**Kick-off: crop-spraying multirotor drone**

Spraying contractors want an aircraft for paddies, terraces and small fields where a tractor can't go. They fly it daily in season and pay for their own repairs, so we'll plan 500 a year of a middle-priced machine that a contractor can mend.

**Work**
- Carries 10 litres (10 kg) of spray and takes off below the 25 kg class limit.
- Sprays a 4 m swath and empties a full tank in ten minutes, on one battery.
- Hovers fully loaded on 3.4 kW.
- One failed motor mustn't bring it down.

**Battery, given**
- The contractors' slide-in pack: 166 wide, 149 high, 360 mm long plus a 30 mm grip; 5 kg, 44.4 V, 19 Ah, 250 A, with a blind-mating socket in its nose.

**Size**
- In flight, at most 2.5 by 2.2 m over the rotors, to start from a farm track.
- For the trailer, 2.5 by 0.8 m and 0.75 m high, reached by hand with the rotors left on.

**Use**
- One person refills it and changes the pack within two minutes, without tools.
- A rotor, leg or motor is replaced beside the field with hand tools, within an hour.
- It survives a landing at 2 g on two feet.
- It works at 40 °C in dust and its own spray, and is rinsed every evening.

**Making it**
- We machine, weld, form plastics, bend sheet and tube, and assemble electronics. Regular suppliers provide castings, forgings, extrusions, mouldings, stampings, rubber and circuit boards. Neither we nor they lay up carbon.

Please come back with a layout, a mass estimate and an honest list of what still needs testing.

**Design reasoning**

**What 25 kg leaves**

Spray and pack take 15 kg, so 10 kg remains for everything else. I set the dry target at 14.9 kg with the pack. Without carbon I have aluminium tube, sheet and castings, and formed plastic. My estimate is 17.6 kg dry, or 27.6 kg with a full tank. That misses the class limit, so I size the structure for 27.6 kg and mark the tank at 7 litres, where take-off is 24.6 kg.

**Eight rotors at six places**

Four large rotors would fit the flight limits and hover cheaply, but one dead motor drops the aircraft. A plain hexacopter that loses a motor must throttle back the opposite one, so four rotors carry six shares. I choose four single rotors at the corners and a coaxial pair at each side. When one of a pair stops, its partner is still there.

In hover each rotor lifts 27.6 × 9.81 / 8 = 34 N. I expect 1.4 N m for that and allow 2.5 N m at peak. Thrust follows torque, so peak is about 60 N. A pair needs 68 N. The partner left running gives 60 N, a peak it can hold only briefly, and the two corner rotors on that side have reserve for the rest. If a corner rotor stops, the opposite one throttles back. Were it to stop altogether, six rotors would carry eight shares, 45 N each on average and more on some to hold the heading.

The rotors are 660 mm across, and neighbouring discs clear each other by about 68 mm in plan. The nozzles hang 754 mm out, almost under the pairs, whose downwash drives the spray into the crop.

The motors are direct-drive outrunners of 110 rpm/V. That gives 0.087 N m an ampere, so 2.5 N m takes 29 A. Eight motors and the pump draw 233 A, inside the pack's 250 A. Two sealed 10 × 22 × 6 bearings carry each shaft. The upper side rotors pull on their motors where the others push, so there the wave washer sits under the other bearing and thrust bypasses it.

The blades are moulded in PPS with 40% glass, which summer heat and water don't soften. A 42 g blade with its centre near 154 mm pulls 0.042 × 0.154 × 440² = 1,250 N at 4,200 rpm. Aluminium limiters take the screw preload off the plastic.

**Arms and the load path**

The arms are 25 × 0.8 mm 6061 tube. A corner arm sees 60 N at 0.40 m from its socket: 24 N m, or 67 MPa. A side tube sees up to 60 × 0.437 = 26 N m, or 74 MPa. Yield is 276 MPa, but fatigue at the pin holes under daily flying is still to be worked out. One tube could carry a side pair, but it would need a special housing. I use two tubes with their axes 50 mm apart, one per motor, so all eight pods are alike. At 4,000 a year that housing earns a die. It is A380, because the casting also cools the speed controller through a thermal pad.

The plastic shell can't hold arms. Inside it stand two 1.5 mm sheet bulkheads, 230 mm apart over their outer faces. On each side a die-cast closed beam joins them, takes both corner arms and grips both side tubes. Hull and deck then carry no arm loads, and are thermoformed.

Folding the corner arms downward loses: the hinge is 566 mm up and the motor 450 mm out, so a blade lying along the arm would strike the ground, and one turned across it would lie among the legs. They fold outward by 77° about upright pins. A latch would leave flight loads on those small pins. Instead a hand-turned union nut, M35 × 1.5, pulls the arm's collar against the fork. It is turned from a forging with two wings, 130 mm across, which clear the hull at every angle. Six turns free it, and it slides out along the tube. The leads and their plug pass through the middle of the hinge, so the pins are two short stubs.

**Tank, battery and balance**

A tank on top would spill over the electronics. The battery therefore slides into the body from the stern, and the tank slides into rails between the legs. The pack's centre lies 72.5 mm aft and the tank's 36 mm forward: 5 × 72.5 against 10 × 36, nearly equal. An empty tank moves the balance about 20 mm aft, which the flight controller trims out.

The filler lies under the belly, so the tank must come out to be filled. I accept that: the tank then stands on the ground while concentrate is poured in, away from the aircraft. One sprung plunger holds the pack and two hold the tank, against soft buffers that absorb moulding scatter. The tank is rotomoulded HDPE, since 500 a year won't repay a blow mould.

The legs are bent 22 × 1.3 mm tube. At 2 g on two feet each takes 270 N, 249 mm outboard of the knee: 67 N m. At the holes for the tank rails that makes about 200 MPa, below the 276 MPa at which 6061-T6 yields. The peaks at the holes' edges, which set the legs' life, aren't in that sum yet. Cross rails tie the legs in pairs, and the rear one carries pump and flowmeter.

**Keeping spray out**

Cooling air comes in at the nose and brings spray with it. The power board, with a 40 A fuse for each motor, sits in a gasketed case. Each speed controller lies under a gasketed cap on its pod. Case and pods breathe through membranes. Two power leads and one signal lead run inside every arm tube.

Pump, flowmeter, check valves, nozzles, plungers, connectors, motor kits and avionics are bought.

**Building and mending**

The frame is built on the bench with its flight controller, radio and power case, then lowered into the hull. Fold roots are screwed on from outside, followed by legs, rails, spray gear and arms. Deck, cover and lids close the top, and the rotors go on last.

A rotor comes off with four screws. A corner pod comes off with a pin and a pinch screw, and a side pair comes off as one with two of each. But their leads end at the power board and the flight controller, under 18 screws of cover, deck and case lid. A side tube can be changed alone; a corner tube is bonded into its knuckle and is changed with it.

**Against the brief**

- 10 litres: met as drawn; the tank holds 10.3 to the brim. A moulding 1% small each way loses that 0.3, so the first tanks must be measured, and the mould enlarged if they fall short.
- Below 25 kg with a full tank: missed, at 27.6 kg. With 7 litres it is 24.6 kg, just 0.4 kg under on an estimate. The tank's tail has steps at 5, 7 and 10 litres, and the first aircraft must be weighed before 7 is named as the limit. A full tank would need over 2.6 kg out of the 12.6 kg that is neither pack nor spray, and I know no cheap way without carbon. Will you accept 7 litres a flight, or have the aircraft approved above 25 kg?
- 3.4 kW hover: to be tested. With each pair counted as one disc, the ideal power is 2.1 kW at 27.6 kg, so 61% must reach the air. That is demanding; at 24.6 kg it is 51%. In air at 40 °C a full load asks 64%. If the rotors give less, blades or motors must change.
- Ten minutes on one pack: to be tested. At 3.4 kW it takes 567 of 844 Wh. The two nozzles pass 0.6 to 1.2 l/min, and 1.0 is needed.
- 4 m swath: to be tested.
- One motor out: enough thrust on paper for a prompt landing; control, and the partner's heating at its peak, to be tested.
- Given pack: fits as drawn, with 0.5 mm free at each side and above. Its tolerance isn't given, so several packs must be measured before the guides are fixed.
- Flight size: met, 2.19 by 1.92 m against 2.5 by 2.2 m.
- Trailer size: met, about 2.20 by 0.67 m and 667 mm high against 2.5 by 0.8 m and 750 mm, with the blades turned along their arms. Nothing in the hinge holds a folded arm, so two buckled straps, 25 mm wide and 1 m long, must come in the box; they aren't in the model yet. Each goes round the front and rear arms of one side, between nuts and blades, and draws both against their stops.
- Two-minute turnaround: no tools needed; time to be tested.
- Field repair: hand tools suffice for rotor, leg and pod. The hour is to be tested, since legs and pods need the deck off.
- 2 g landing: to be tested. The leg tubes hold by calculation, but I haven't worked out their bolts, the feet, the bulkheads or the cross rails' tabs. That must be done before release, and a drop test must watch them.
- Heat, dust, spray and rinsing: to be tested. A full load takes the motors' whole rated 1.4 N m in hover, so their heating at 40 °C must be worked out first.
- Middle price at 500 a year: not costed.

Two more tests matter. Blade flutter is estimated at only 1.3 times top speed, so the rotors need a spin test. And at peak thrust a fold's butt face sees 60 × 0.436 = 26 N m. Over its 16.5 mm radius it tips open below about 1.6 kN of clamping, and it needs nearly 3 kN to stay fully shut. At a friction of 0.2 that takes 22 N m, which at the rim of a plain 39 mm nut would be 1.1 kN, far more than a hand gives. On the wings it is 200 N from each of two hands, 55 mm from the axis. I must measure what hands give the nut; if it is less, pins and bushes share the load. The joint would then rock and could work the nut loose in flight, so it would need longer wings or another lock. A nut that comes off its thread, or is left off, can slide along the tube into the rotor: its wings reach 65 mm from the arm's axis, and the blades pass about 50 mm below it.

A catch that stops the nut turning back is missed, and the model below has none. At 3 kN nut and fork give only about 0.014 mm, which is 3° of turn, and the nut stops at no fixed angle. So the catch must hold in finer steps than that, or without steps, and still be freed by hand. How it does so must be worked out before release.

design.py (build123d, millimetres) builds the pieces and their assembly, and ends with product, the parts list, where each made piece names the folder of its shop programs. Part 1 of 5:

FILE: design.py
"""Crop-spraying multirotor with eight rotors at six places and a 10 litre tank. The nose points to -y.

 In aluminium and plastics it weighs 27.6 kg with its leads and 10 litres; filled to the 7 litre mark it keeps within 24.9 kg."""

import functools
import math

from build123d import *


BASE = (Align.CENTER, Align.CENTER, Align.MIN)
HANG = (Align.CENTER, Align.CENTER, Align.MAX)
SIDES = (1, -1)
CLEAR = {3: 3.4, 4: 4.5}  # clearance holes by thread
PITCH = {3: 0.5, 4: 0.7}


def sin(angle):
    return math.sin(math.radians(angle))


def cos(angle):
    return math.cos(math.radians(angle))


def tan(angle):
    return math.tan(math.radians(angle))


def ring_of(count, radius, start=0):
    return [(radius * cos(start + 360 * k / count), radius * sin(start + 360 * k / count)) for k in range(count)]


def both_x(half):
    """A closed outline from its right half."""
    return [*half, *[(-x, y) for x, y in reversed(half) if x]]


def both_y(points):
    return [(x, s * y, *rest) for x, y, *rest in points for s in SIDES]


def at_level(points, z):
    return [(x, y, z) for x, y in points]


def faceted(corners):
    with BuildPart() as body:
        ConvexPolyhedron(sorted(set(corners)))
    return body.part


def facets(corners):
    """The faceted body that spans the corners and their mirror images in x."""
    return faceted([(s * x, y, z) for x, y, z in corners for s in SIDES])


def eased(body, radius, wall, open_way):
    """A faceted body with its edges rounded; with a wall, the room inside. It runs on past the face that looks along open_way."""
    with BuildPart() as form:
        add(body)
        for face in body.faces():
            if face.normal_at().dot(Vector(open_way)) < 0.9999:
                split(bisect_by=Plane(face.center(), z_dir=face.normal_at()).offset(-radius), keep=Keep.BOTTOM)
        offset(amount=radius - wall)
    return form.part


def turned(profile):
    """A solid of revolution about z from its half section of (radius, z)."""
    with BuildPart() as body:
        with BuildSketch(Plane.XZ) as half:
            Polygon(*profile, align=None)
        revolve(half.sketch, axis=Axis.Z)
    return body.part


def rod(start, way, diameter, length):
    """A round bar from start along way, to cut or add a hole or boss that runs in any direction."""
    return Solid.make_cylinder(diameter / 2, length, Plane(start, z_dir=way))


def outline(corners, plane=Plane.XY):
    """A sketch from corners (x, y), or (x, y, radius) where one is rounded."""
    points = [c[:2] for c in corners]
    clockwise = sum(x0 * y1 - x1 * y0 for (x0, y0), (x1, y1) in zip(points, points[1:] + points[:1])) < 0
    with BuildSketch(plane) as sketch:
        Polygon(*(points[::-1] if clockwise else points), align=None)
        for x, y, radius in [c for c in corners if len(c) == 3]:
            fillet(sketch.vertices().sort_by_distance((x, y, 0))[0], radius)
    return sketch.sketch


def rounded(corners, radius):
    return [(x, y, radius) for x, y in corners]


def oblong(x0, x1, y0, y1, radius):
    return rounded([(x0, y0), (x1, y0), (x1, y1), (x0, y1)], radius)


def mirror_x(corners):
    return [(-x, *rest) for x, *rest in reversed(corners)]


def prism(corners, z0, z1, draft=0.0, plane=Plane.XY):
    """An outline drawn at z0 and extruded to z1, narrowing by the draft angle."""
    face = outline(corners, plane.offset(z0)).face()
    with BuildPart() as body:
        extrude(face if face.normal_at().dot(plane.z_dir) * (z1 - z0) > 0 else -face, amount=abs(z1 - z0), taper=draft)
    return body.part


def mirrored(piece):
    with BuildPart() as other:
        add(piece)
        mirror(about=Plane.YZ, mode=Mode.REPLACE)
    return other.part


def seat(point, way):
    """The place of a screw, nut or pin whose axis points along way."""
    return Location(Plane(point, z_dir=way))


def bend(edge, width, angle, thickness):
    """A bend of inner radius one thickness. edge lies on the sheet's underside, its x pointing off the sheet; a positive angle folds up. Gives the bend and the plane on which the sheet goes on."""
    pivot = Axis(edge.from_local_coords((0, 0, 2 * thickness if angle > 0 else -thickness)), edge.y_dir * (-1 if angle > 0 else 1))
    section = Face(Wire.make_polygon([edge.from_local_coords((0, s * width / 2, z)) for s, z in ((-1, 0), (1, 0), (1, thickness), (-1, thickness))]))
    origin, ahead, above = [Vector(Vertex(edge.from_local_coords(p)).rotate(pivot, abs(angle))) for p in ((0, 0, 0), (1, 0, 0), (0, 0, 1))]
    return Solid.revolve(section, abs(angle), pivot), Plane(origin, ahead - origin, above - origin)


def flange(edge, width, angle, length, thickness, holes=(), corner=4):
    """A bend with a flat of that length beyond it; holes are (x, y, diameter) on the flat."""
    arc, flat = bend(edge, width, angle, thickness)
    leg = prism([(0, -width / 2), (length, -width / 2, corner), (length, width / 2, corner), (0, width / 2)], 0, thickness, plane=flat)
    with BuildPart() as folded:
        add([arc, leg])
        for x, y, diameter in holes:
            add(rod(flat.from_local_coords((x, y, 0)), flat.z_dir, diameter, thickness), mode=Mode.SUBTRACT)
    return folded.part


# ---------------------------------------------------------------- Axes
ROTOR_D = 660
CORNER_X, CORNER_Y = 394, 632  # the four single rotors
ARM_Z = 566
ARM_SPLAY = 9.5  # corner arms, outward from the fore-and-aft line
ARM_L = 530  # root face to motor axis
PAIR_X, PAIR_Z = 760, 542  # middle of a coaxial pair
DIHEDRAL = 3.5  # side arms
PAIR_GAP = 50  # between the two tubes of a side arm
SIDE_L = 452  # hard point to motor axis
ROOT_X, ROOT_Y = CORNER_X - ARM_L * sin(ARM_SPLAY), CORNER_Y - ARM_L * cos(ARM_SPLAY)
TUBE_D, TUBE_WALL, TUBE_SEAT = 25, 0.8, 25.1
TUBE_PIN, PIN_OFFSET = 3, 7  # spring pins clock the tubes; they cross off the axis, so that leads and plugs pass
LEAD_IN = 0.6  # chamfer at the mouth of a socket

# ---------------------------------------------------------------- Shell
SHELL_WALL, SHELL_R = 1.1, 4
RIM_Z, CHINE_Z, DECK_Z = 621, 626, 638
SKIRT_Z, SKIRT_PLAY, SKIRT_DRAFT = 615, 0.4, 5  # the deck laps over the hull's rim and draws it into place
BELLY_Z, WING_Z = 448, 536  # a punch passes under the wing to the side tubes' pins
CHEEK_TURN, CHEEK_DRAFT = 33.5, 3
CHEEK = Plane((111, -289, RIM_Z), (cos(CHEEK_TURN), sin(CHEEK_TURN), 0), (sin(CHEEK_TURN) * cos(CHEEK_DRAFT), -cos(CHEEK_TURN) * cos(CHEEK_DRAFT), -sin(CHEEK_DRAFT)))


def on_cheek(along, down):
    return tuple(CHEEK.from_local_coords((along, -down)))


NOSE_RIM = [(0, -363), (82, -346), (136, -240)]
MAIN_RIM = [on_cheek(-25, 0)[:2], on_cheek(262, 0)[:2], (334, 100), (319, 155), (128, 250), (0, 258)]
TUB_RIM = [on_cheek(-15, 0)[:2], on_cheek(208, 0)[:2], (286, 140), (124, 246)]
NOSE = [(0, -346, 574), (61, -337, 577), (106, -288, 518), (124, -242, 510)]
WING = [on_cheek(259, 47), on_cheek(176, 55), (327, -106, WING_Z), (290, -114, WING_Z), (330, 100, WING_Z), (290, 114, WING_Z), (315, 151, 576), (126, 242, 576)]
TUB = [on_cheek(-8, 103), on_cheek(128, 103), (228, -118, 474), (228, 130, 474), (204, -118, BELLY_Z), (204, 130, BELLY_Z), (116, 236, BELLY_Z)]
COVE = both_y([(266, 126, WING_Z + 11), (238, 95, WING_Z - 17), (238, 130, WING_Z + 25)])  # eases the crease between tub and wing, over which the hot sheet would web
CHIN_ARCH = [(46, -370, 586), (170, -370, 516), (46, -112, 445), (60, -112, 437), (170, -370, 437)]
DECK_NOSE = [(0, -342), (77, -323), (122, -250)]
DECK_MAIN = [(85, -294), (235, -198), (278, -149), (304, 108), (301, 148), (117, 229), (0, 237)]
ROOT_NOTCH, ROOT_NOTCH_TOP = (-14, 72, 21.5, 36), 587  # from and to along a corner arm, inboard and outboard of it
SIDE_NOTCH = oblong(256, 345, -24, 24, 8)
SIDE_NOTCH_TOP = 559
LEG_PORTS = [oblong(182, 233, -147, -111, 8), oblong(182, 233, 111, 152, 8)]  # front and rear
LEG_PORT_TOP = 500
BATTERY_MOUTH = oblong(-96, 96, 228, 274, 10)  # in plan, through the stern from belly to rim
BELLY_SCREW_X, BELLY_SCREW_Y = 165, 105
BELLY_HOLES = both_y([(s * BELLY_SCREW_X, BELLY_SCREW_Y, BELLY_Z) for s in SIDES])

INTAKE_MOUTH = rounded([(5, -9), (1, -93), (122, -92), (183, -9)], 7)  # on the cheek
INTAKE_RIM = rounded([(0, -4), (-4, -98), (125, -97), (193, -4)], 9)
INTAKE_THROAT = rounded([(9, -16), (6, -86), (118, -84), (132, -20)], 6)
INTAKE_DEPTH, INTAKE_WALL, INTAKE_LIP = 32, 1.1, 4
GRILLE_T, GRILLE_SLOT, GRILLE_PITCH = 0.8, 4, 6

COVER_EDGE_Z, COVER_SHOULDER_Z, CROWN_Z = 642, 649, 667
NOSE_TOP = [(45, -305, 647), (30, -200, 656)]
COVER_NOSE = [(0, -339), (75, -320), (116, -254), (40, -180)], NOSE_TOP
COVER_MAIN = ([(84, -291), (233, -196), (273, -150), (298, 95), (288, 135), (114, 212), (0, 221)],
              at_level([(66, -274), (244, -136), (268, 92), (104, 182)], COVER_SHOULDER_Z) + at_level([(50, -110), (110, 75), (60, 95)], CROWN_Z))
COVER_LEAN = 0.99
SCOOP = [(54, -36, CROWN_Z + 1), (24, -146, CROWN_Z + 1), (28, -100, CROWN_Z - 7), (17, -136, CROWN_Z - 7)]
COVER_SLOTS = [rounded(both_x([(29, -103), (17, -134)]), 3), rounded(both_x([(48, 62), (76, 33)]), 3)]
BADGE_D, BADGE_T, BADGE_Y = 38, 2.5, -276
NOSE_LINE, LINE_BALL, LINE_DEPTH = ((87, -279), (44, -243)), 4, 0.3  # a fine seam from the rim toward each well

LID_SPLAY = 22
LID_REAR = (206, 83)
LID_WALL, LID_R, LID_H = 1.5, 3, 27
LID_FOOT = [(42, 0), (60, -22), (60, -180), (46, -338), (36, -348)]
LID_SHOULDER = [(41, -1, 19), (59, -23, 19), (59, -180, 19), (45.5, -337, 7), (35.5, -347, 7)]
LID_TOP = [(36, -9, LID_H), (49, -27, LID_H), (49, -192, LID_H), (36, -336, 12)]
WELL_GAP, WELL_DRAFT, WELL_LIP = 1, 12, 2.6
WELL_WINDOWS = [oblong(-45, 45, y0, y1, 10) for y0, y1 in ((-272, -153), (-127, -48))]
COVER_SCREWS = [(0, -35), (0, -320)]
LID_STUDS, STUD_BOSS, STUD_SEAT = [(0, -140), (0, -285)], 6.4, 3.5  # ball studs that pull out of grommets in the cover
STUD_HOLE, STUD_NECK, STUD_BALL, STUD_THREAD, STUD_PILOT, GROMMET_LIP = 8, 4, 5.4, 7, 2.5, 1.5
RIDGE_R = 600  # blends the top into the sloping nose
REBATE = [(39, -189.5, 19.5), (35, -300, 12), (48, -326, 10)]  # the inner edge of its floor; it runs along each side of the nose
GAUGE_Y, GAUGE_PLAY, BUTTON_X, BUTTON_D, LIGHTS_X, LIGHT = -47, 0.3, -18, 12, (0, 5.5, 11, 16.5), (3.5, 7)  # a key and four lights show the pack's charge
GAUGE_BODY, GAUGE_H = oblong(-27, 22, GAUGE_Y - 8, GAUGE_Y + 8, 3), 5
HANDLE_Z, HANDLE_T = 21.5, 4.4  # its underside
HANDLE_IN, HANDLE_OUT, HANDLE_BEVEL = 38, 57, 4
HANDLE_WALL, HANDLE_EYE = 1.6, 6  # cored from below, but for the length round its pins
HANDLE_REAR, HANDLE_GRIP, HANDLE_PIVOT = -78, -102, -184
HANDLE_PLAY, HANDLE_PIN, HANDLE_PIN_L, HANDLE_SWING = 1, 2, 24, 109.5
FINGER_DIP = (31, 22, 12)  # radius at the top and at the floor, depth under the grip
DECK_SCREWS = both_y([(s * x, 123) for s in SIDES for x in (200, 258)])  # into the bulkheads
DECK_WINDOWS = [  # for the cooling air; the deck is whole under both slots of the cover, to shed what comes in by them
    rounded(both_x([(77, -92), (116, -14), (70, 16)]), 10),
    *[window for half in ([(84, -197), (126, -203), (196, -38), (129, -11), (84, -96)], [(94, 30), (200, -24), (206, 10), (150, 83), (94, 83)], [(124, -245), (226, -184), (258, -144), (166, -144)],
                          [(196, -100), (268, -100), (286, 100), (222, 100), (222, 0)], [(40, 95), (170, 95), (186, 158), (110, 194), (40, 200)])
      for window in (rounded(half, 8), mirror_x(rounded(half, 8)))],
]

# ---------------------------------------------------------------- Frame inside the shell
SHEET = 1.5
WEB_Y = 115  # outer face of a bulkhead
FLOOR_Z = BELLY_Z + SHELL_WALL
BULKHEAD_TOP, BULKHEAD_LIP, LIP_HALF, FOOT_W, FOOT_L = DECK_Z - SHELL_WALL - 2 * SHEET, 12, 268, 352, 15
BULKHEAD_SIDE = [(202, FLOOR_Z + 2 * SHEET), (225, 478, 10), (244, 538, 10), (283, 541, 4), (283, 588, 6), (LIP_HALF, 612)]
LOWER_WINDOW = rounded([(116, 490), (142, 466), (172, 466), (196, 516), (196, 540), (116, 540)], 8)
UPPER_WINDOW = rounded([(98, 555), (226, 555), (232, 592), (210, 621), (98, 621)], 8)
FRONT_WINDOWS = [oblong(-84, -30, 468, 560, 8), oblong(30, 84, 468, 560, 8), oblong(-86, 86, 586, 621, 8)]
CLINCH_HOLE = 5.4  # M4
GUARD_T, GUARD_GRIP = 0.8, 2
BATTERY = (166, 360, 149)
BATTERY_Z, BATTERY_PLAY, GUIDE_PLAY, BATTERY_GAP = 464, 1.5, 0.5, 6
BATTERY_Y = -WEB_Y + SHEET + BATTERY_GAP  # its front face
BATTERY_NOSE, BATTERY_BROW = (12, 26), (4, 10)  # tapers at the sides and on top: deep, long
HOOD_W, HOOD_L, PAD_X, PAD_Z, PAD = 60, 24, 30, 573, (30, 14, 9)  # a tab holds the pack's nose down, and two foam pads, squeezed a third, press it back on its latch
PLUG_Z, PLUG_T, PLUG_BODY, PLUG_SCREW_Z, PLUG_PLAY, PLUG_LEAD = 516, 6, (36, 22), 18, 0.7, 2.5
TRAY_T, TRAY_TOP, TRAY_END, TRAY_HALF = 1.2, 490, 280, 91
GUIDE_HALF, GUIDE_FROM = BATTERY[0] / 2 + GUIDE_PLAY, -24  # the lips of the tray's sides guide the pack
TRAY_WINDOWS = [oblong(-72, 72, y0, y1, 10) for y0, y1 in ((-101, 104), (122, 256))]
ROOT_TAB, ROOT_TAB_Z, ROOT_TAB_X, ROOT_TAB_BOLTS = 16, (468, 549), 102, (476, 541)  # tray and shelf are bolted back to back through the front bulkhead, each by two tall tabs
FIN_WINDOW = rounded([(-101, 490), (-60, 490), (-101, 522)], 5)
SHELF_Z, SHELF_END, SHELF_LIP = 552, -275, 9
SHELF_BAY, SHELF_RIB = (60, -224, -127), 100  # the window under the power case: half width, from, to; a rib is folded down from its front edge
SHELF_WINDOWS = [oblong(-14, 14, -266, -235, 6), oblong(-80, -36, -266, -235, 8)]
GUSSET_WINDOW = rounded([(-129, 540), (-129, 488), (-235, 540)], 6)
POINT_BACK, POINT_STOP, POINT_PIN, POINT_MOUTH = -29, -26, -18, 15  # side hard point, along its tubes
POINT_SLIT, POINT_LUG, POINT_LUG_HALF, POINT_WEB = 4, 8.5, 15.6, 2.6  # both sockets are slit toward each other, and one screw between them draws them tight
POINT_BOSS, POINT_WALL, POINT_WAY = 28.8, 1.7, 20
SPINE_CORE, SPINE_END, SPINE_HOOP = (24.5, 29.5), 100.5, 18.5  # its closed beam: bore at the middle and at the ends; the cheeks run round it as hoops
SPINE_WINDOW, WINDOW_RIM, RIM_HIGH = (68, 93, 17), 3.8, 19  # for the leads and their plug: from, to, height; its rim's width, and height above the beam's axis
WING_TIP, WING_HALF, WING_T, WING_POCKET = -60, 20.6, 6.5, 11
WING_SCREWS = both_y([(-31, 16), (-55, 16)])  # along the tubes, and above the beam's axis
WIRE_WAY = 19  # passes an XT60 plug

# ---------------------------------------------------------------- Arm fold, measured along the arm from the root face
ROOT_FLANGE, ROOT_FLANGE_T, ROOT_BOLTS = 39, 4.5, both_y([(15.5, 15.5), (-15.5, 15.5)])
ROOT_NECK, ROOT_BORE, ROOT_FLOOR, ROOT_PILOT, ROOT_DOWEL, DOWEL_D, DOWEL_L = 31, 28.5, 64, 2.5, (-16.5, 8), 3, 8
SLEEVE_FROM, SLEEVE_GRIP, SLEEVE_LIP, SLEEVE_TO, SLEEVE_D, LIP_BORE = 51, 86, 101, 106, 39, 30
FORK_D, FORK_FLOOR, HINGE_AT, BUTT_AT = 33, 68, 80, 94
FORK_GAP, TONGUE_H, TONGUE_GAP, TONGUE_R = 19.2, 17, 9, 10.5
HINGE_PIN, HINGE_PIN_L, HINGE_SEAT, BUSH = 6, 10, 5.98, (8, 4, 12, 1)  # bush: outside, length, flange, flange thickness
LOCK_RING, LOCK_RING_AT, LOCK_GROOVE = (32, 1.8), 54, 2.4  # bore and cord, squeezed a sixth: it keeps grit from the thread and drags on the sleeve, but is no catch against its turning back, which is still missing
LOCK_THREAD, LOCK_PITCH, LOCK_FROM, LOCK_TO, LOCK_TRAVEL = 35, 1.5, 58, 67, 50
LOCK_WINGS, LOCK_WINGS_AT = rounded(both_x([(6.5, 65), (7.5, 32), (21, 6), (21, -6), (7.5, -32), (6.5, -65)]), 4), (90, 95)  # seen along the arm; from and to: far enough out to pass the hull at every angle
KNUCKLE_STOP, KNUCKLE_PIN, KNUCKLE_END, KNUCKLE_NOSE = 98, 121, 130, 28
FOLD = 76.9  # where the knuckle meets the fork

# ---------------------------------------------------------------- Motor pod: origin on the motor axis at the cap's seam, +x toward the body
POD_R, POD_TAIL, POD_TAIL_HALF, POD_DEPTH, POD_KEEL = 46.5, 95, 26, 11, 24
POD_WALL, POD_FLOOR, POD_CORNER = 1.5, 1.7, 14
SOCKET_FROM, SOCKET_STOP, SOCKET_PIN, SOCKET_WAIST, SOCKET_SCREW, SOCKET_TO = 93.5, 98, 108, 122, 140, 147
SOCKET_ROOT, SOCKET_D, GUSSET_H, GUSSET_T = 32, 28.5, 20, 2.6
SLIT_FROM, SLIT_W, LUG_HALF, LUG_L, PINCH_Z, LUG_H = 124, 2, 7, 9, 16.5, 20.5  # a screw draws the slit socket tight, and a pin clocks it
KEEL_SLOT = (62, 80, -20.5, 5)  # from, to, lower edge, height
GASKET_T, GASKET_GAP, GASKET_EDGES = 1.5, 1, (0.3, 3.3)  # free and squeezed; its edges inside the cap's
PILOT_SEAT, POD_WAY = 26.1, 16
MOTOR_SEAL, SEAL_GROOVE = (26, 1.2), (29.2, 0.9)  # bore and cord of the ring round the motor's pilot, which is squeezed a quarter; diameter and depth of its seat
SEAT_PAD = (46, 0.4)  # cast on, and faced off to seat the motor
BREATHER_HOLE, BREATHER, POD_BREATHER = 3, (10, 0.3), (-34, 0)  # a membrane lets air through, and no water
POWER_LEAD, SIGNAL_LEAD, PHASE_LEAD = 3.6, 2.5, 2.6
GROMMET_HOLES = [(3.7, 3.8, POWER_LEAD), (-3.7, 3.8, POWER_LEAD), (0, 0, SIGNAL_LEAD)]  # across, high, diameter
SUMP = (75, 92.5, 11)  # from, to, half width
FINS_Y, FIN_T = (-21, -7, 7, 21), 1.8
CAP_SCREWS = both_y([(-29, 29), (52, 30), (88, 17)])
BOSS_D = 6.5
POD_EARS, EAR_T = both_y([(64, 40.5)]), 5
PHASE_X, PHASE_PITCH, PHASE_SLOT = 33, 6, 7
CAP_R, CAP_TAIL, CAP_H, CAP_WALL, CAP_SEAT, CAP_BRIM = 48, 96, 13.5, 1.1, 2.2, 2
CAP_LEAN, CAP_CREASE, CAP_SLOPE, CAP_NOTCH, NOTCH_LEAN = 20, 6, 3.5, 4.2, 18
ESC_OUTLINE = rounded([(x, s * y) for s in SIDES for x, y in [(-28, 22), (1, 22), (1, 33), (43, 33), (43, 22), (74, 22)][::-s]], 3)
ESC_SCREWS = [(-22, 0), *both_y([(68, 16)])]
ESC_Z, BOARD_T = -5.5, 1.6
ESC_POWER, ESC_SIGNAL = both_y([(69, 5)]), (-20, 14)
GAP_PAD = (40, 62, 19)  # from, to, half width

# ---------------------------------------------------------------- Motor: origin on its seat, +z toward the rotor
MOTOR_D, MOTOR_PILOT, MOTOR_FLANGE, MOTOR_FLANGE_T, MOTOR_TUBE = 89, 26, 45, 6, 26
MOTOR_PILOT_H = 2.2
MOTOR_BOLTS, SCALLOPS, SCALLOP_D = ring_of(4, 18, 45), ring_of(4, 26), 20
SHAFT_D, BEARING_D, BEARING_W, BEARING_Z, BEARING_SHOULDER = 10, 22, 6, (2, 20), 19  # 6900, sealed
WAVE_H = 1.2
STATOR_D, STATOR_Z, STATOR_H, SLOTS, MAGNETS = 81, 9, 10, 36, 42
RING_Z, RING_TOP, RING_BORE = 9.5, 22, 86
BELL_SPOKES, BELL_UNDER, BELL_TOP, HUB_D, HUB_TOP = 6, 27, 29.5, 29, 43
HUB_HOLLOW = (6.7, 13.2, 36)  # inner and outer radius, floor
BELL_WINDOW = (18, 41, 5, 4.5)  # inner and outer radius, spoke, corner
PILOT_D, PILOT_H = 14, 4
ROTOR_BOLTS = ring_of(4, 11.5, 45)
ROTOR_HUB_D, ROTOR_HUB_H, HUB_WEB, CLAMP_T, LIMITER_D = 31, 12, 2.4, 1.5, 4.5
HUB_CORE_R, HUB_CORE = 11.3, (10, 4)  # four slots, blind from both faces: the blade's pull runs through the web between them
# radius, leading edge, trailing edge, blade angle, thickness, height, glass-filled PPS here, which water and heat don't soften
BLADE = [(8, 12.5, -12.5, 3, 5.4, -1.6), (30, 12.5, -12.5, 15, 5.2, -1.1), (55, 15, -16, 24, 4.6, -0.4), (85, 18, -19, 22, 4.1, 0), (125, 21, -22, 17, 3.9, -0.5),
         (175, 21, -23, 14, 3.7, -1), (230, 19, -21, 11.5, 3.2, -1.5), (285, 15, -17, 9, 2.3, -2), (318, 11, -14, 7.5, 1.6, -2), (ROTOR_D / 2, 8, -12, 7, 1.2, -2)]
BLADE_EDGE, SHANK_END = 0.85, 55
# share of the chord, and shares of the thickness above and below it: a full shank, and an aerofoil whose mass lies well forward, against flutter
SHANK = [(0, 0, 0), (0.1, 0.55, 0.11), (0.33, 0.85, 0.15), (0.57, 0.68, 0.08), (0.78, 0.38, 0.02), (1, 0, 0)]
AEROFOIL = [(0, 0, 0), (0.1, 0.42, 0.12), (0.33, 0.84, 0.16), (0.57, 0.5, 0.06), (0.78, 0.13, 0), (1, 0, 0)]

# ---------------------------------------------------------------- Landing gear
LEG_X, LEG_Y, KNEE_Z, LEG_TOP = 215, 127, 305, 535
LEG_D, LEG_WALL, LEG_BEND = 22, 1.3, 60
LEG_SPLAY, SHIN_LEAN, FOOT_LEAN, SHIN_L, FOOT_TUBE = 41.5, 24, 73, 276, 132
TOE_R = LEG_D / 2
TOE_AT = (KNEE_Z - SHIN_L * cos(SHIN_LEAN) - TOE_R) / cos(FOOT_LEAN)  # from the ankle
FOOT_BOLT, FOOT_PLUG = 120, 104
LOOP_TOP, LOOP_BAR, LOOP_HALF, LOOP_BAND = (84, 83), 10, 5.5, 2
SOCKET_Z, LEG_SOCKET_D, LEG_SEAT = 438, 25, 22.1
LEG_BOLT_Z, RAIL_BOLT_Z, SHIN_BOLTS = (490, 525), (340, 375), (18, 42)
RAIL_X = LEG_X - LEG_D / 2
RAIL_HALF, RAIL_LEDGE, RAIL_LIP, RAIL_PLAY = 142, 168, 180, 3
RAIL_WINDOWS, RAIL_SILL, RAIL_HEAD = ((-112, -26), (26, 66)), 346, 398
GUIDE_X, GUIDE_MARGIN = 190.2, 11  # a tab in each window guides the tank's side, with room for a hundredth of scatter in its width and for warmth
HANGER_X, HANGER_W, HANGER_BOLT_Z, HANGER_BOLT_Y = 195, 15, 478, 133
CROSS_T, TAB_HALF, FRONT_RAIL_Z, REAR_RAIL_Z = 2, 8.5, 312, 228
BUFFER_X, BUFFER_Z, BUFFER_D, BUFFER_TAB = 101, 300, 16, 56
BUFFER_L, BUFFER_FREE = 26, 33  # the buffers take up the scatter in the tank's length, and press it back on its latches
FRONT_RAIL_Y = -143  # inside of its lip

# ---------------------------------------------------------------- Spray system
TANK_WALL, TANK_R, TANK_BLEND = 2, 6, 2
TANK_HALF, TANK_SHOULDER, TANK_SEAM, TANK_TOP = 188, 330, 377, 408
TANK_MID = -36  # the tail mirrors the nose, and lies where the tank is brim-full with 10.3 litres
TANK_NOSE = [(TANK_HALF, -128, TANK_SEAM), (TANK_HALF - 1, -127, TANK_TOP), (TANK_HALF - 1, -127, TANK_SHOULDER),  # the side draws in to the nose, and so pushes the latches aside
             (TANK_HALF - 6, -150, TANK_SEAM), (TANK_HALF - 7, -148, TANK_TOP), (TANK_HALF - 7, -149, TANK_SHOULDER), (150, -152, TANK_TOP), (89, -186, TANK_SEAM), (123, -172, TANK_SHOULDER)]


def fore_and_aft(points):
    return [(x, end, z) for x, y, z in points for end in (y, 2 * TANK_MID - y)]


TANK_BODY = fore_and_aft(TANK_NOSE)
SUMP_FRONT = FRONT_RAIL_Y + BUFFER_L
SUMP_REAR = 2 * TANK_MID - SUMP_FRONT
SOLE_Z, KEEL_TOP, OUTLET_Y = 244, 300, SUMP_REAR + 4  # the floor falls 15 degrees and more to its middle, and the tank stands on two crossed keels
TANK_SUMP = [(165, SUMP_FRONT, 350), (126, SUMP_REAR, 350), (162, SUMP_FRONT, 282), (123, SUMP_REAR, 282), *fore_and_aft([(40, SUMP_FRONT, 272), (28, TANK_MID - 24, SOLE_Z + 2)])]
TANK_KEELS = [[(24, -82, KEEL_TOP), (24, OUTLET_Y, KEEL_TOP), (22.5, -78, SOLE_Z), (22.5, OUTLET_Y, SOLE_Z)], fore_and_aft([(130, TANK_MID - 13, KEEL_TOP), (126, TANK_MID - 11, SOLE_Z)])]
CATCH_X, CATCH_Y, CATCH_R = 193.5, 84, 3  # lugs with a ramp and a square shoulder for the latches
TANK_CATCH = [(x - ease, y - ease, z) for z, ease in ((360, 0.5), (TANK_SEAM, 0), (392, 0.5)) for x, y in ((TANK_HALF - 4, CATCH_Y - 48), (CATCH_X, CATCH_Y - 16), (CATCH_X, CATCH_Y))]
TICK_LEVELS, TICK_W, TICK_PROUD = (352.5, 372, 402.5), 50, 0.6  # marks on the tail at 5, 7 and 10 litres, read through the wall
BAR_D, BAR_HALF, BAR_FROM, BAR_Y, BAR_BEND = 26, 65, 88, 160, 22  # a hollow handle at the tail
GRIP_X, GRIP_Y, GRIP_TOP, GRIP_R = (155, 176), (-40, 50), 348, 4  # a finger pocket under each side
VENTS, VENT_D, VENT_HOLE = [(s * 165, -86) for s in SIDES], 20, 8
FILLER_Y, FILLER_D, FILLER_HOLE, FILLER_TOP, TANK_LID_D = -70, 100, 84, 420, 130
FILLER_STEP, BASKET_DEPTH = 9, 45  # a sieve hangs in the neck
OUTLET_Z, OUTLET_HOLE = 266, 24  # the outlet comes out by hand with its strainer and pick-up, to be rinsed
UNION_THREAD, UNION_PITCH, OUTLET_NECK, OUTLET_BORE, OUTLET_FLANGE = 28, 2, 14, 20, 2.5
OUTLET_RING, OUTLET_RING_AT, OUTLET_GROOVE = (16.5, 2), 8, (16.8, 2.7)  # bore and cord, squeezed a fifth; the groove's floor and width
BOOM_Z, BOOM_D, BOOM_WALL, BOOM_SEAT, BOOM_END = 370, 16, 0.8, 16.1, 792
BOOM_SOCKET_D, BOOM_SOCKET_L, BOOM_STOP, BOOM_WAY, BOOM_PIN_AT = (22.4, 20.8), 30, 3, 12, 18
BOOM_SCREWS = both_y([(20, 33), (-20, 33)])  # along the rail, and above the boom: next to its ledge and lip, which stiffen it
BOOM_BOSS, BOOM_BOSS_H, BOOM_RIB, BOOM_RIB_H = 8.5, 9, 3, 22
NOZZLE_X = 754
DROP_T, DROP_RING, DROP_EAR, DROP_TOP, DROP_SLIT, DROP_BOLT, DROP_INLET, DROP_END = 14, 12, 6.5, 21, 3, 16, -48, -70
PUMP_X, METER_X, PUMP_Y = -50, 75, 140
PUMP_SCREWS = [(PUMP_X + x, PUMP_Y + y) for x in (-25, 25) for y in (-14, 14)]
METER_SCREWS = [(METER_X + x, PUMP_Y) for x in (-14, 14)]

# ---------------------------------------------------------------- Electrics
POWER_BOARD, POWER_Y = (150, 78), -182
POWER_SCREWS = [(x, y) for x in (-69, -28, 28, 69) for y in (-33, 33)]
CASE_ROOM, CASE_CORNER, CASE_WALL, CASE_H, CASE_DRAFT = (154, 82), 6, 1.2, 51.5, 1  # a sealed case for the power board; the room is given at its underside
CASE_RIM, CASE_RIM_T, CASE_LID_H, BOARD_LEVEL = 3.8, 1.5, 6, 8.5
CASE_EARS, CASE_FEET = both_y([(x, 49) for x in (-72, 0, 72)]), both_y([(69, 24), (-69, 24)])
CASE_BOSS, CASE_PILOT, CASE_PILOT_L, CASE_BREATHER = 6, 2.4, 7.3, (0, -22)  # for thread-forming screws
CASE_Z = SHELF_Z + TRAY_T
POWER_Z = CASE_Z + BOARD_LEVEL
SEAL_WAYS, SEAL_LEVEL = [2 + 6 * (k - 4.5) for k in range(10)], 46.7  # a split seal in each end wall, into which the leads are laid with their plugs on
SEAL_NOTCH, SEAL_LIP, SEAL_SQUEEZE = (62, 9.5), 1.5, 0.6  # length and depth; the seal is larger than its notch, which shuts it on the leads
BATTERY_LEAD, BATTERY_GROMMET = 8.5, 12
OUTLETS = [(s * x, y) for s in SIDES for x, y in ((62, -10), (62, 14), (44, -10), (44, 14))]  # front, lower, upper and rear motor
OUTLET_H, OUTLET_PITCH = 24, 7.2  # XT60
BATTERY_PADS, BATTERY_HOLE = [(12, 9), (-12, 9)], 6.5  # 16 mm2
PUMP_PADS, LAMP_PADS, METER_PADS, AVIONICS_SOCKET = (-40, 34), (-54, 34), (48, 34), (0, -33)
CONTROLLER, CONTROLLER_Y, DAMPER = (66, 44, 16), -250, (14, 8)
DAMPERS = [(x, CONTROLLER_Y + y) for x in (-24, 24) for y in (-13, 13)]
RADIO, RADIO_X = (28, 44, 12), 58
GNSS_D, GNSS_H, GNSS_Y = 50, 14, 122
COMPASS, COMPASS_Y = (18, 18, 6), -324  # under the deck in the tip of the nose, as far from pack and power leads as the shell allows
LAMP_AT, LAMP_D = (-120, 185, BELLY_Z), 12
PLUNGER_THREAD, PLUNGER_PIN, PLUNGER_TRAVEL = 17, 5, 12
LATCH_PLAY = 0.5  # behind the battery
BATTERY_LATCH = (BATTERY[0] / 2 + 2 + PLUNGER_THREAD, BATTERY_Y + BATTERY[1] + LATCH_PLAY + PLUNGER_PIN / 2, 476.5)
TANK_LATCH = (CATCH_X + 4 + PLUNGER_THREAD, CATCH_Y + PLUNGER_PIN / 2 + 0.1, TANK_SEAM)  # one in each rail: wherever the tank lies, one pin has half its travel behind a lug

# ---------------------------------------------------------------- Places
HEADINGS = (ARM_SPLAY - 90, 90 - ARM_SPLAY, 90 + ARM_SPLAY, -90 - ARM_SPLAY)  # front right, rear right, rear left, front left
CORNERS = ((1, -1), (1, 1), (-1, 1), (-1, -1))
ARMS = [Pos(x * ROOT_X, y * ROOT_Y, ARM_Z) * Rot(0, 0, heading) for (x, y), heading in zip(CORNERS, HEADINGS)]
FOLDS = [arm * Rot(180 * (x * y > 0), 0, 0) for arm, (x, y) in zip(ARMS, CORNERS)]  # each folds toward its own +y
PAIRS = [Rot(0, 0, turn) * Pos(PAIR_X, 0, PAIR_Z) * Rot(0, -DIHEDRAL, 0) for turn in (0, 180)]
POINTS = [pair * Pos(-SIDE_L, 0, 0) for pair in PAIRS]
SEAM = PAIR_GAP / 2 - POD_DEPTH
PODS = [*[arm * Pos(ARM_L, 0, POD_DEPTH) * Rot(0, 0, 180) for arm in ARMS],
        *[pair * place for pair in PAIRS for place in (Pos(0, 0, SEAM) * Rot(0, 180, 0), Pos(0, 0, -SEAM) * Rot(0, 0, 180))]]
MOTORS = [pod * Pos(0, 0, -POD_DEPTH) * Rot(180, 0, 0) for pod in PODS]
BLADE_HEADINGS = (30, -31, 31, -30, -80, 58, 80, -58)
SENSES = (-1, 1, -1, 1, -1, 1, 1, -1)  # 1: anticlockwise from above
LIDS = [Pos(s * LID_REAR[0], LID_REAR[1], DECK_Z + SHELL_WALL) * Rot(0, 0, -s * LID_SPLAY) for s in SIDES]


def at(place, x=0.0, y=0.0, z=0.0):
    return (place * Pos(x, y, z)).position


def way(place, x=0.0, y=0.0, z=0.0):
    return at(place, x, y, z) - place.position


def spun(motor, heading):
    """A motor's place, turned about its axis until its x has that heading."""
    return Location(Plane(motor.position, Vector(cos(heading), sin(heading), 0).project_to_plane(Plane((0, 0, 0), z_dir=way(motor, z=1))), way(motor, z=1)))


# The two upper rotors pull on their motors, where the others push. There the wave washer lies under the outer bearing, so that the thrust passes it by.
SHIFTS = [WAVE_H * (way(motor, z=1).Z > 0) for motor in MOTORS]
BELLS = [spun(motor, heading) * Pos(0, 0, shift) for motor, heading, shift in zip(MOTORS, BLADE_HEADINGS, SHIFTS)]
ROTORS = [bell * Pos(0, 0, HUB_TOP + ROTOR_HUB_H / 2) * Rot(180 * (way(bell, z=1).Z < 0), 0, 0) for bell in BELLS]


# ================================================================ Shell
@functools.cache
def hull_form(wall=0.0):
    """The hull as one solid: nose, wings and tub, less the arch under the chin. With a wall, the room inside."""
    bodies = [eased(facets([*at_level(rim, RIM_Z), *below]), SHELL_R, wall, (0, 0, 1)) for rim, below in ((NOSE_RIM, NOSE), (MAIN_RIM, WING), (TUB_RIM, TUB))]
    arch, cove = facets(CHIN_ARCH), eased(facets(COVE), SHELL_R, wall, (0, 0, 1))
    with BuildPart() as form:
        for body in (*bodies, cove):
            add(body)
        with Locations((0, 0, 1.2 * wall)):
            add(arch, mode=Mode.SUBTRACT)
        split(bisect_by=Plane.XY.offset(RIM_Z), keep=Keep.BOTTOM)
    return form.part


def root_notches():
    """In plan, for the two right corner arms."""
    start, end, inboard, outboard = ROOT_NOTCH
    return [rounded([tuple(at(fold, x, y))[:2] for x, y in ((start, -inboard), (end, -inboard), (end, outboard), (start, outboard))], 7) for fold in FOLDS[:2]]


def make_hull():
    outer, room = hull_form(), hull_form(SHELL_WALL)
    right = [prism(INTAKE_MOUTH, -4, 4, plane=CHEEK), prism(SIDE_NOTCH, WING_Z - 5, SIDE_NOTCH_TOP), *[prism(port, BELLY_Z - 5, LEG_PORT_TOP) for port in LEG_PORTS],
             *[prism(notch, WING_Z - 5, ROOT_NOTCH_TOP) for notch in root_notches()]]
    openings = [*right, *map(mirrored, right), prism(BATTERY_MOUTH, BELLY_Z, RIM_Z), rod(LAMP_AT, (0, 0, 1), LAMP_D + 0.2, 3)]
    openings += [rod(hole, (0, 0, 1), CLEAR[4], 3) for hole in BELLY_HOLES]
    with BuildPart() as hull:
        add(outer)
        add(room, mode=Mode.SUBTRACT)
        add(openings, mode=Mode.SUBTRACT)
    return hull.part


def skirt(rim, z):
    """The corners of the deck's skirt at that level, outside a rim of the hull."""
    edge = outline(both_x(rim)).wire().offset_2d(SHELL_WALL + SKIRT_PLAY + (RIM_Z - z) * tan(SKIRT_DRAFT), kind=Kind.INTERSECTION)
    return [(corner.X if corner.X > 0.1 else 0, corner.Y, z) for corner in edge.vertices() if corner.X > -0.1]


@functools.cache
def deck_form(wall=0.0):
    bodies = [eased(facets([*skirt(rim, SKIRT_Z), *skirt(rim, CHINE_Z), *at_level(top, DECK_Z)]), SHELL_R, wall, (0, 0, -1))
              for rim, top in ((NOSE_RIM, DECK_NOSE), (MAIN_RIM, DECK_MAIN))]
    with BuildPart() as form:
        for body in bodies:
            add(body)
        split(bisect_by=Plane.XY.offset(SKIRT_Z))
    return form.part


def on_lid(lid, corners):
    """Corners given on a lid, as they lie in the plan of the aircraft."""
    return [(at(lid, x, y).X, at(lid, x, y).Y, *rest) for x, y, *rest in corners]


COVER_WINDOWS = [on_lid(lid, window) for lid in LIDS for window in WELL_WINDOWS]
WELL_HOLES, STUD_HOLES = [[hole for lid in LIDS for hole in on_lid(lid, holes)] for holes in (COVER_SCREWS, LID_STUDS)]


def make_deck():
    outer, room = deck_form(), deck_form(SHELL_WALL)
    windows = [prism(window, DECK_Z - 3, DECK_Z + 1) for window in DECK_WINDOWS]
    with BuildPart() as deck:
        add(outer)
        add(room, mode=Mode.SUBTRACT)
        add(windows, mode=Mode.SUBTRACT)
        with Locations(*at_level(WELL_HOLES + DECK_SCREWS, DECK_Z)):
            Hole(CLEAR[4] / 2, 3)
    return deck.part


def lid_well(wall):
    with BuildPart() as well:
        for z in (-wall, 2 * LID_H):
            with BuildSketch(Plane.XY.offset(z)) as plan:
                Polygon(*reversed(both_x(LID_FOOT)), align=None)
                offset(amount=WELL_GAP + wall + z * tan(WELL_DRAFT), kind=Kind.INTERSECTION)
                fillet(plan.vertices(), LID_R + WELL_GAP + wall)
        loft(ruled=True)
    return well.part


@functools.cache
def cover_dome(wall=0.0):
    bodies = [eased(facets([*at_level(edge, DECK_Z), *[(x * COVER_LEAN, y * COVER_LEAN, COVER_EDGE_Z) for x, y in edge], *top]), SHELL_R, wall, (0, 0, -1))
              for edge, top in (COVER_NOSE, COVER_MAIN)]
    with BuildPart() as dome:
        for body in bodies:
            add(body)
        split(bisect_by=Plane.XY.offset(DECK_Z))
    return dome.part


def cover_form(wall=0.0):
    """The dome, less the two wells for the lids and the scoop behind the front slot."""
    dome, well, scoop = cover_dome(wall), lid_well(wall), facets([*SCOOP, *[(x, y, z - 1.1 * wall) for x, y, z in SCOOP]])
    with BuildPart() as form:
        add(dome)
        with Locations(*LIDS):
            add(well, mode=Mode.SUBTRACT)
        fillet(form.edges(Select.NEW).filter_by(lambda e: e.center().Z > DECK_Z + 3).sort_by(Axis.Y).sort_by(Axis.X), WELL_LIP - wall)
        add(scoop, mode=Mode.SUBTRACT)
    return form.part


def nose_line():
    """The path of the ball that sinks the right seam into the dome."""
    line = Edge.make_line(*NOSE_LINE)
    hits = [max(cover_dome().find_intersection_points(Axis(line @ (k / 8), (0, 0, 1))), key=lambda hit: hit[0].Z) for k in range(9)]
    return Edge.make_spline([point + Vector(0, 0, (LINE_BALL / 2 - LINE_DEPTH) / normal.Z) for point, normal in hits])


def make_cover():
    outer, room, path = cover_form(), cover_form(SHELL_WALL), nose_line()
    with BuildPart() as seams:
        with BuildSketch(Plane(path @ 0, z_dir=path % 0)):
            Circle(LINE_BALL / 2)
        sweep(path=path)
        mirror(about=Plane.YZ)
    windows = [prism(window, DECK_Z - 1, CROWN_Z + 1) for window in COVER_SLOTS + COVER_WINDOWS]
    with BuildPart() as cover:
        add(outer)
        add(room, mode=Mode.SUBTRACT)
        add([*windows, seams.part], mode=Mode.SUBTRACT)
        with Locations(*at_level(WELL_HOLES, DECK_Z + SHELL_WALL)):
            Hole(CLEAR[4] / 2, 3)
        with Locations(*at_level(STUD_HOLES, DECK_Z + SHELL_WALL)):
            Hole(STUD_HOLE / 2, 3)
    return cover.part


BADGE_PROFILE = [(0, 0), (BADGE_D / 2, 0), (BADGE_D / 2, BADGE_T - 0.8), (BADGE_D / 2 - 0.8, BADGE_T), (0, BADGE_T)]


def make_badge():
    return turned(BADGE_PROFILE)


def handle_pocket(wall):
    """What is taken out of a lid for its handle; with a wall, out of the room inside."""
    rear, grip, front = HANDLE_REAR + HANDLE_PLAY + wall, HANDLE_GRIP - HANDLE_PLAY - wall, HANDLE_PIVOT - HANDLE_T / 2 - HANDLE_PLAY - wall
    inner, outer = HANDLE_IN - 0.3 - wall, 2 * HANDLE_IN
    top, floor, depth = FINGER_DIP
    high = LID_H - HANDLE_Z + depth
    slot = prism([(outer, rear), (-outer, rear), (-outer, front), (-inner, front), (-inner, grip), (inner, grip), (inner, front), (outer, front)], HANDLE_Z - wall, LID_H + 5, -1)
    with BuildPart() as pocket:
        add(slot)
        with Locations((0, (HANDLE_REAR + HANDLE_GRIP) / 2, HANDLE_Z - depth - wall)):
            Cone(floor + 0.6 * wall, top + 1.3 * wall + (top - floor) / high, high + wall + 1, align=BASE)
    return pocket.part


def lid_rebate(wall):
    """What is taken out of the right side of a lid's nose; with a wall, out of the room inside."""
    (x0, y0, z0), (x1, y1, z1), (x2, y2, z2) = REBATE
    floor = [(x0 - wall, y0 + wall, z0), (x1 - wall, y1 - wall / 2, z1), (x2 - wall, y2 - wall, z2), (2 * x0, y2 - wall, z2), (2 * x0, y0 + wall, z0)]
    slope = (z0 - z2) / (y0 - y2)
    below = [(x, y, z0 + (y - y0) * slope - wall) for x, y, _ in floor]
    return faceted([*below, *[(x - 2, y + 0.3 * (1 if y > y1 else -1), z + 16) for x, y, z in below]])


def lid_ridge(wall):
    """What the blend takes off the ridge between top and nose."""
    (_, ridge, top), (_, nose, low) = LID_TOP[2:]
    return prism([(0, top - wall), (ridge, top - wall, RIDGE_R - wall), (nose, low - wall), (nose, 2 * LID_H), (0, 2 * LID_H)], -LID_H * 3, LID_H * 3, plane=Plane.YZ)


def lid_form(wall=0.0):
    body = eased(facets([*at_level(LID_FOOT, 0), *LID_SHOULDER, *LID_TOP]), LID_R, wall, (0, 0, -1))
    ridge, pocket, rebate = lid_ridge(wall), handle_pocket(wall), lid_rebate(wall)
    rebates = [rebate, mirrored(rebate)]
    with BuildPart() as form:
        add(body)
        split(bisect_by=Plane.XY)
        for cutter in (ridge, pocket, *rebates):
            add(cutter, mode=Mode.SUBTRACT)
    return form.part


def gauge_marks(play=0.0):
    """The key and the four lights."""
    with BuildSketch(Plane.XY.offset(LID_H - LID_WALL)) as marks:
        with Locations((BUTTON_X, GAUGE_Y)):
            Circle(BUTTON_D / 2 - play)
        with Locations(*[(x, GAUGE_Y) for x in LIGHTS_X]):
            RectangleRounded(LIGHT[0] - 2 * play, LIGHT[1] - 2 * play, 1)
    return marks.sketch


def lid_blank():
    """A lid's outside, and the room inside with the bosses for its studs and the holes for its gauge."""
    outer, room, marks = lid_form(), lid_form(LID_WALL), gauge_marks()
    with BuildPart() as bosses:
        with Locations(*at_level(LID_STUDS, STUD_SEAT)):
            Cone(STUD_BOSS / 2, STUD_BOSS / 2 + LID_H * tan(0.6), LID_H, align=BASE)
            Cone(STUD_PILOT / 2, STUD_PILOT / 2 - LID_H * tan(0.6), LID_H, align=BASE, mode=Mode.SUBTRACT)
    with BuildPart() as core:
        add(room)
        add(bosses.part, mode=Mode.SUBTRACT)
        extrude(marks, amount=LID_WALL)
    return outer, core.part


def make_lid():
    outer, room = lid_blank()
    with BuildPart() as lid:
        add(outer)
        add(room, mode=Mode.SUBTRACT)
        add([rod((s * HANDLE_OUT, HANDLE_PIVOT, HANDLE_Z + HANDLE_T / 2), (-s, 0, 0), HANDLE_PIN + 0.2, HANDLE_PIN_L + 2) for s in SIDES], mode=Mode.SUBTRACT)
    return lid.part


def bail(inset=0.0, front=0.0):
    """The plan of a handle."""
    rear, grip, inner, outer = HANDLE_REAR - HANDLE_PIVOT - inset, HANDLE_GRIP - HANDLE_PIVOT + inset, HANDLE_IN + inset, HANDLE_OUT - (inset and HANDLE_BEVEL + 0.5)
    return [(outer, front), (outer, rear, 8 - 2 * inset), (-outer, rear, 8 - 2 * inset), (-outer, front), (-inner, front), (-inner, grip), (inner, grip), (inner, front)]


def make_handle(drilled=True):
    """A bail that lies flush in the lid and pulls it off the cover with its studs; the aircraft is carried by its side arms. The origin is on the pivot."""
    r = HANDLE_T / 2
    body, hollow = prism(bail(), -r, r), prism(bail(HANDLE_WALL, HANDLE_EYE), -r, r - HANDLE_WALL)
    bevels = [prism([(s * HANDLE_OUT, 0), (s * HANDLE_OUT, r), (s * (HANDLE_OUT - HANDLE_BEVEL), r)], HANDLE_PIVOT, -HANDLE_EYE, plane=Plane.XZ) for s in SIDES]
    with BuildPart() as handle:
        add(body)
        add([rod((s * HANDLE_IN, 0, 0), (s, 0, 0), HANDLE_T, HANDLE_OUT - HANDLE_IN) for s in SIDES])
        add([hollow, *bevels], mode=Mode.SUBTRACT)
        if drilled:
            add(rod((-HANDLE_OUT, 0, 0), (1, 0, 0), HANDLE_PIN, 2 * HANDLE_OUT), mode=Mode.SUBTRACT)
    return handle.part

def funnel(wall, top, bottom):
    """The passage of an intake between two depths; with a wall, its outside."""
    sections = []
    for corners, z in ((INTAKE_MOUTH, top), (INTAKE_THROAT, bottom)):
        section = outline(corners, Plane.XY.offset(z))
        sections.append(Face(section.wire().offset_2d(wall)) if wall else section.face())
    with BuildPart() as passage:
        loft(sections, ruled=True)
    return passage.part


def intake_forms():
    """The flange and the funnel's outside; then the passage and the window in its floor."""
    throat = Face(outline(INTAKE_THROAT, Plane.XY.offset(-INTAKE_DEPTH)).wire().offset_2d(-INTAKE_LIP))
    return ([prism(INTAKE_RIM, -INTAKE_WALL, 0), funnel(1.3 * INTAKE_WALL, -INTAKE_WALL, -INTAKE_DEPTH)],
            [funnel(0, 0, INTAKE_WALL - INTAKE_DEPTH), Solid.extrude(throat, (0, 0, INTAKE_WALL))])


def make_intake_right():
    """Bonded behind the cheek; z = 0 is the face of its flange."""
    outer, passage = intake_forms()
    with BuildPart() as intake:
        add(outer)
        add(passage, mode=Mode.SUBTRACT)
    return intake.part


def make_intake_left():
    return mirrored(make_intake_right())


def make_grille():
    (left, top, _), (_, bottom, _), (right, _, _), _ = INTAKE_THROAT
    plate = outline(INTAKE_THROAT)
    with BuildPart() as grille:
        with BuildSketch():
            add(plate)
            with Locations(((left + right) / 2, (top + bottom) / 2 - 1)), GridLocations(GRILLE_PITCH, 29, 17, 2):
                SlotOverall(26, GRILLE_SLOT, rotation=90, mode=Mode.SUBTRACT)
        extrude(amount=GRILLE_T)
    return grille.part


# ================================================================ Frame
def bulkhead(rear):
    """x as in the aircraft, y its height; z = 0 is the inner face. The hard points are screwed to its ends, and the deck to its lip."""
    half = [*BULKHEAD_SIDE, (LIP_HALF, BULKHEAD_TOP)]
    tray, pack = TRAY_HALF + TRAY_T + 0.2, BATTERY[0] / 2 + BATTERY_PLAY
    bay = [(tray, BATTERY_Z - TRAY_T, 1), (tray, TRAY_TOP + 0.3, 1), (pack, TRAY_TOP + 0.3, 1), (pack, BATTERY_Z + BATTERY[2] + BATTERY_PLAY, 4)]  # it holds the tray on all sides
    plug = oblong(-PLUG_BODY[0] / 2 - 0.2, PLUG_BODY[0] / 2 + 0.2, PLUG_Z - PLUG_BODY[1] / 2 - 0.2, PLUG_Z + PLUG_BODY[1] / 2 + 0.2, 2)
    web = prism(half + mirror_x(half), 0, SHEET)
    windows = [prism(w, 0, SHEET) for w in [LOWER_WINDOW, UPPER_WINDOW, mirror_x(LOWER_WINDOW), mirror_x(UPPER_WINDOW), *([bay + mirror_x(bay)] if rear else [plug, *FRONT_WINDOWS])]]
    foot = flange(Plane((0, FLOOR_Z + 2 * SHEET, 0), (0, -1, 0), (0, 0, 1)), FOOT_W, -90, FOOT_L, SHEET, [(WEB_Y - 2 * SHEET - BELLY_SCREW_Y, s * BELLY_SCREW_X, CLEAR[4]) for s in SIDES])
    lip = flange(Plane((0, BULKHEAD_TOP, 0), (0, 1, 0), (0, 0, 1)), 2 * LIP_HALF, 90, BULKHEAD_LIP, SHEET, [(y - WEB_Y - SHEET, x, CLINCH_HOLE) for x, y in DECK_SCREWS if y > 0])
    root = BATTERY_Z + BATTERY[2] + GUIDE_PLAY + 2 * SHEET
    hood = [prism([(-HOOD_W / 2, root), (HOOD_W / 2, root), (HOOD_W / 2, BULKHEAD_TOP), (-HOOD_W / 2, BULKHEAD_TOP)], 0, SHEET), flange(Plane((0, root, 0), (0, -1, 0), (0, 0, 1)), HOOD_W, -90, HOOD_L, SHEET)]
    with BuildPart() as plate:
        add([web, foot, lip])
        add(windows, mode=Mode.SUBTRACT)
        with Locations(*[(s * LEG_X, z) for s in SIDES for z in LEG_BOLT_Z], *[(s * point.X, point.Z) for s in SIDES for point in wing_screws(POINTS[0], 1)]):
            Hole(CLEAR[4] / 2)
        with Locations(*[(s * HANGER_X, HANGER_BOLT_Z) for s in SIDES], *([] if rear else [(s * ROOT_TAB_X, z) for s in SIDES for z in ROOT_TAB_BOLTS])):
            Hole(CLEAR[4] / 2)
        if not rear:
            add(hood)
            with Locations(*[(0, PLUG_Z + s * PLUG_SCREW_Z) for s in SIDES]):
                Hole(CLEAR[3] / 2)
    return plate.part


def make_front_bulkhead():
    return bulkhead(rear=False)


def make_rear_bulkhead():
    return bulkhead(rear=True)


def root_tab(y, toward, level):
    """The tab at the end of the right side of tray or shelf, which lies on the front bulkhead; toward is the way to it along y, and level the piece's height."""
    middle = sum(ROOT_TAB_Z) / 2
    edge = Plane((TRAY_HALF + TRAY_T, y, middle - level), (0, toward, 0), (-1, 0, 0))
    holes = [(ROOT_TAB_X - TRAY_HALF - 2 * TRAY_T, toward * (middle - z), CLEAR[4]) for z in ROOT_TAB_BOLTS]
    return flange(edge, ROOT_TAB_Z[1] - ROOT_TAB_Z[0], -90, ROOT_TAB, TRAY_T, holes)


def side_plate(corners, window, level):
    """The right side of tray or shelf, from corners (y, z) as in the aircraft."""
    plane = Plane.YZ.shift_origin((0, 0, -level))
    plate, opening = [prism(points, TRAY_HALF, TRAY_HALF + TRAY_T, plane=plane) for points in (corners, window)]
    with BuildPart() as side:
        add(plate)
        add(opening, mode=Mode.SUBTRACT)
    return side.part


def make_battery_tray():
    """A lipped channel from the plug to the mouth, where the latch sits; x and y as in the aircraft, z = 0 its underside. Its sides rise as fins at the front."""
    under, front, half = BATTERY_Z - TRAY_T, -WEB_Y + SHEET + 2 * TRAY_T, TRAY_HALF - TRAY_T
    low, high, top = under + 2 * TRAY_T, TRAY_TOP - 2 * TRAY_T, ROOT_TAB_Z[1]
    floor, windows = prism([(-half, front), (half, front), (half, TRAY_END), (-half, TRAY_END)], 0, TRAY_T), [prism(w, 0, TRAY_T) for w in TRAY_WINDOWS]
    fold, _ = bend(Plane((half, (front + TRAY_END) / 2, 0), (1, 0, 0), (0, 0, 1)), TRAY_END - front, 90, TRAY_T)
    wall = side_plate([(front, low), (TRAY_END, low), (TRAY_END, high), (GUIDE_FROM - 4, high), (front + 6, top), (front, top)], FIN_WINDOW, under)
    lip = flange(Plane((TRAY_HALF + TRAY_T, (GUIDE_FROM + TRAY_END) / 2, high - under), (0, 0, 1), (-1, 0, 0)), TRAY_END - GUIDE_FROM, 90, half - GUIDE_HALF, TRAY_T, corner=6)
    tab = root_tab(front, -1, under)
    with BuildPart() as tray:
        add([fold, wall, lip, tab])
        mirror(about=Plane.YZ)
        add(floor)
        add([*windows, rod((half, BATTERY_LATCH[1], BATTERY_LATCH[2] - under), (1, 0, 0), 10.2, 5)], mode=Mode.SUBTRACT)
    return tray.part


def make_shelf():
    """A bracket with two deep gussets, which carries the power case and the avionics in the air from the intakes; x and y as in the aircraft."""
    back, half, high, (bay, bay_from, bay_to) = -WEB_Y - 2 * TRAY_T, TRAY_HALF - TRAY_T, SHELF_Z - TRAY_T, SHELF_BAY
    plate = prism([(-half, SHELF_END), (half, SHELF_END), (half, back), (-half, back)], 0, TRAY_T)
    windows = [prism(w, 0, TRAY_T) for w in (oblong(-bay, bay, bay_from, bay_to, 6), *SHELF_WINDOWS)]
    fold, _ = bend(Plane((half, (back + SHELF_END) / 2, 0), (1, 0, 0), (0, 0, 1)), back - SHELF_END, -90, TRAY_T)
    gusset = side_plate([(SHELF_END, high), (SHELF_END, high - SHELF_LIP, 3), (back - 6, ROOT_TAB_Z[0]), (back, ROOT_TAB_Z[0]), (back, high)], GUSSET_WINDOW, SHELF_Z)
    lip = flange(Plane((0, SHELF_END, 0), (0, -1, 0), (0, 0, 1)), 2 * half - 6, 90, SHELF_LIP, TRAY_T)
    rib = flange(Plane((0, bay_from, 0), (0, 1, 0), (0, 0, 1)), SHELF_RIB, -90, SHELF_LIP, TRAY_T)
    tab = root_tab(back, 1, SHELF_Z)
    with BuildPart() as shelf:
        add([fold, gusset, tab])
        mirror(about=Plane.YZ)
        add([plate, lip])
        add(windows, mode=Mode.SUBTRACT)
        add(rib)
        with Locations(*[(x, POWER_Y + y) for x, y in CASE_FEET]):
            Hole(CLEAR[3] / 2)
    return shelf.part


def case_plan(more, z=CASE_H):
    """The outline that lies so much outside the room of the power case at that height."""
    grow = more + z * tan(CASE_DRAFT)
    half_x, half_y = [size / 2 + grow for size in CASE_ROOM]
    return oblong(-half_x, half_x, -half_y, half_y, CASE_CORNER + grow)


def case_brim(z0, z1):
    """The rim of case or lid, with an ear for each screw."""
    rim = prism(case_plan(CASE_RIM), z0, z1)
    with BuildPart() as brim:
        add(rim)
        with BuildSketch(Plane.XY.offset(z0)):
            with Locations(*[(x, y - math.copysign(2, y)) for x, y in CASE_EARS]):
                SlotCenterToCenter(4, CASE_BOSS + 1, rotation=90)
        extrude(amount=z1 - z0)
    return brim.part


def seal_notch(more=0.0):
    """In an end wall of the case, seen along x."""
    (length, depth), middle = SEAL_NOTCH, sum(SEAL_WAYS) / len(SEAL_WAYS)
    top, foot, low = length / 2 + more, length / 2 - 1 + more, CASE_H - depth - more
    return [(middle - top, CASE_H), (middle - foot, low, 2 + more), (middle + foot, low, 2 + more), (middle + top, CASE_H)]
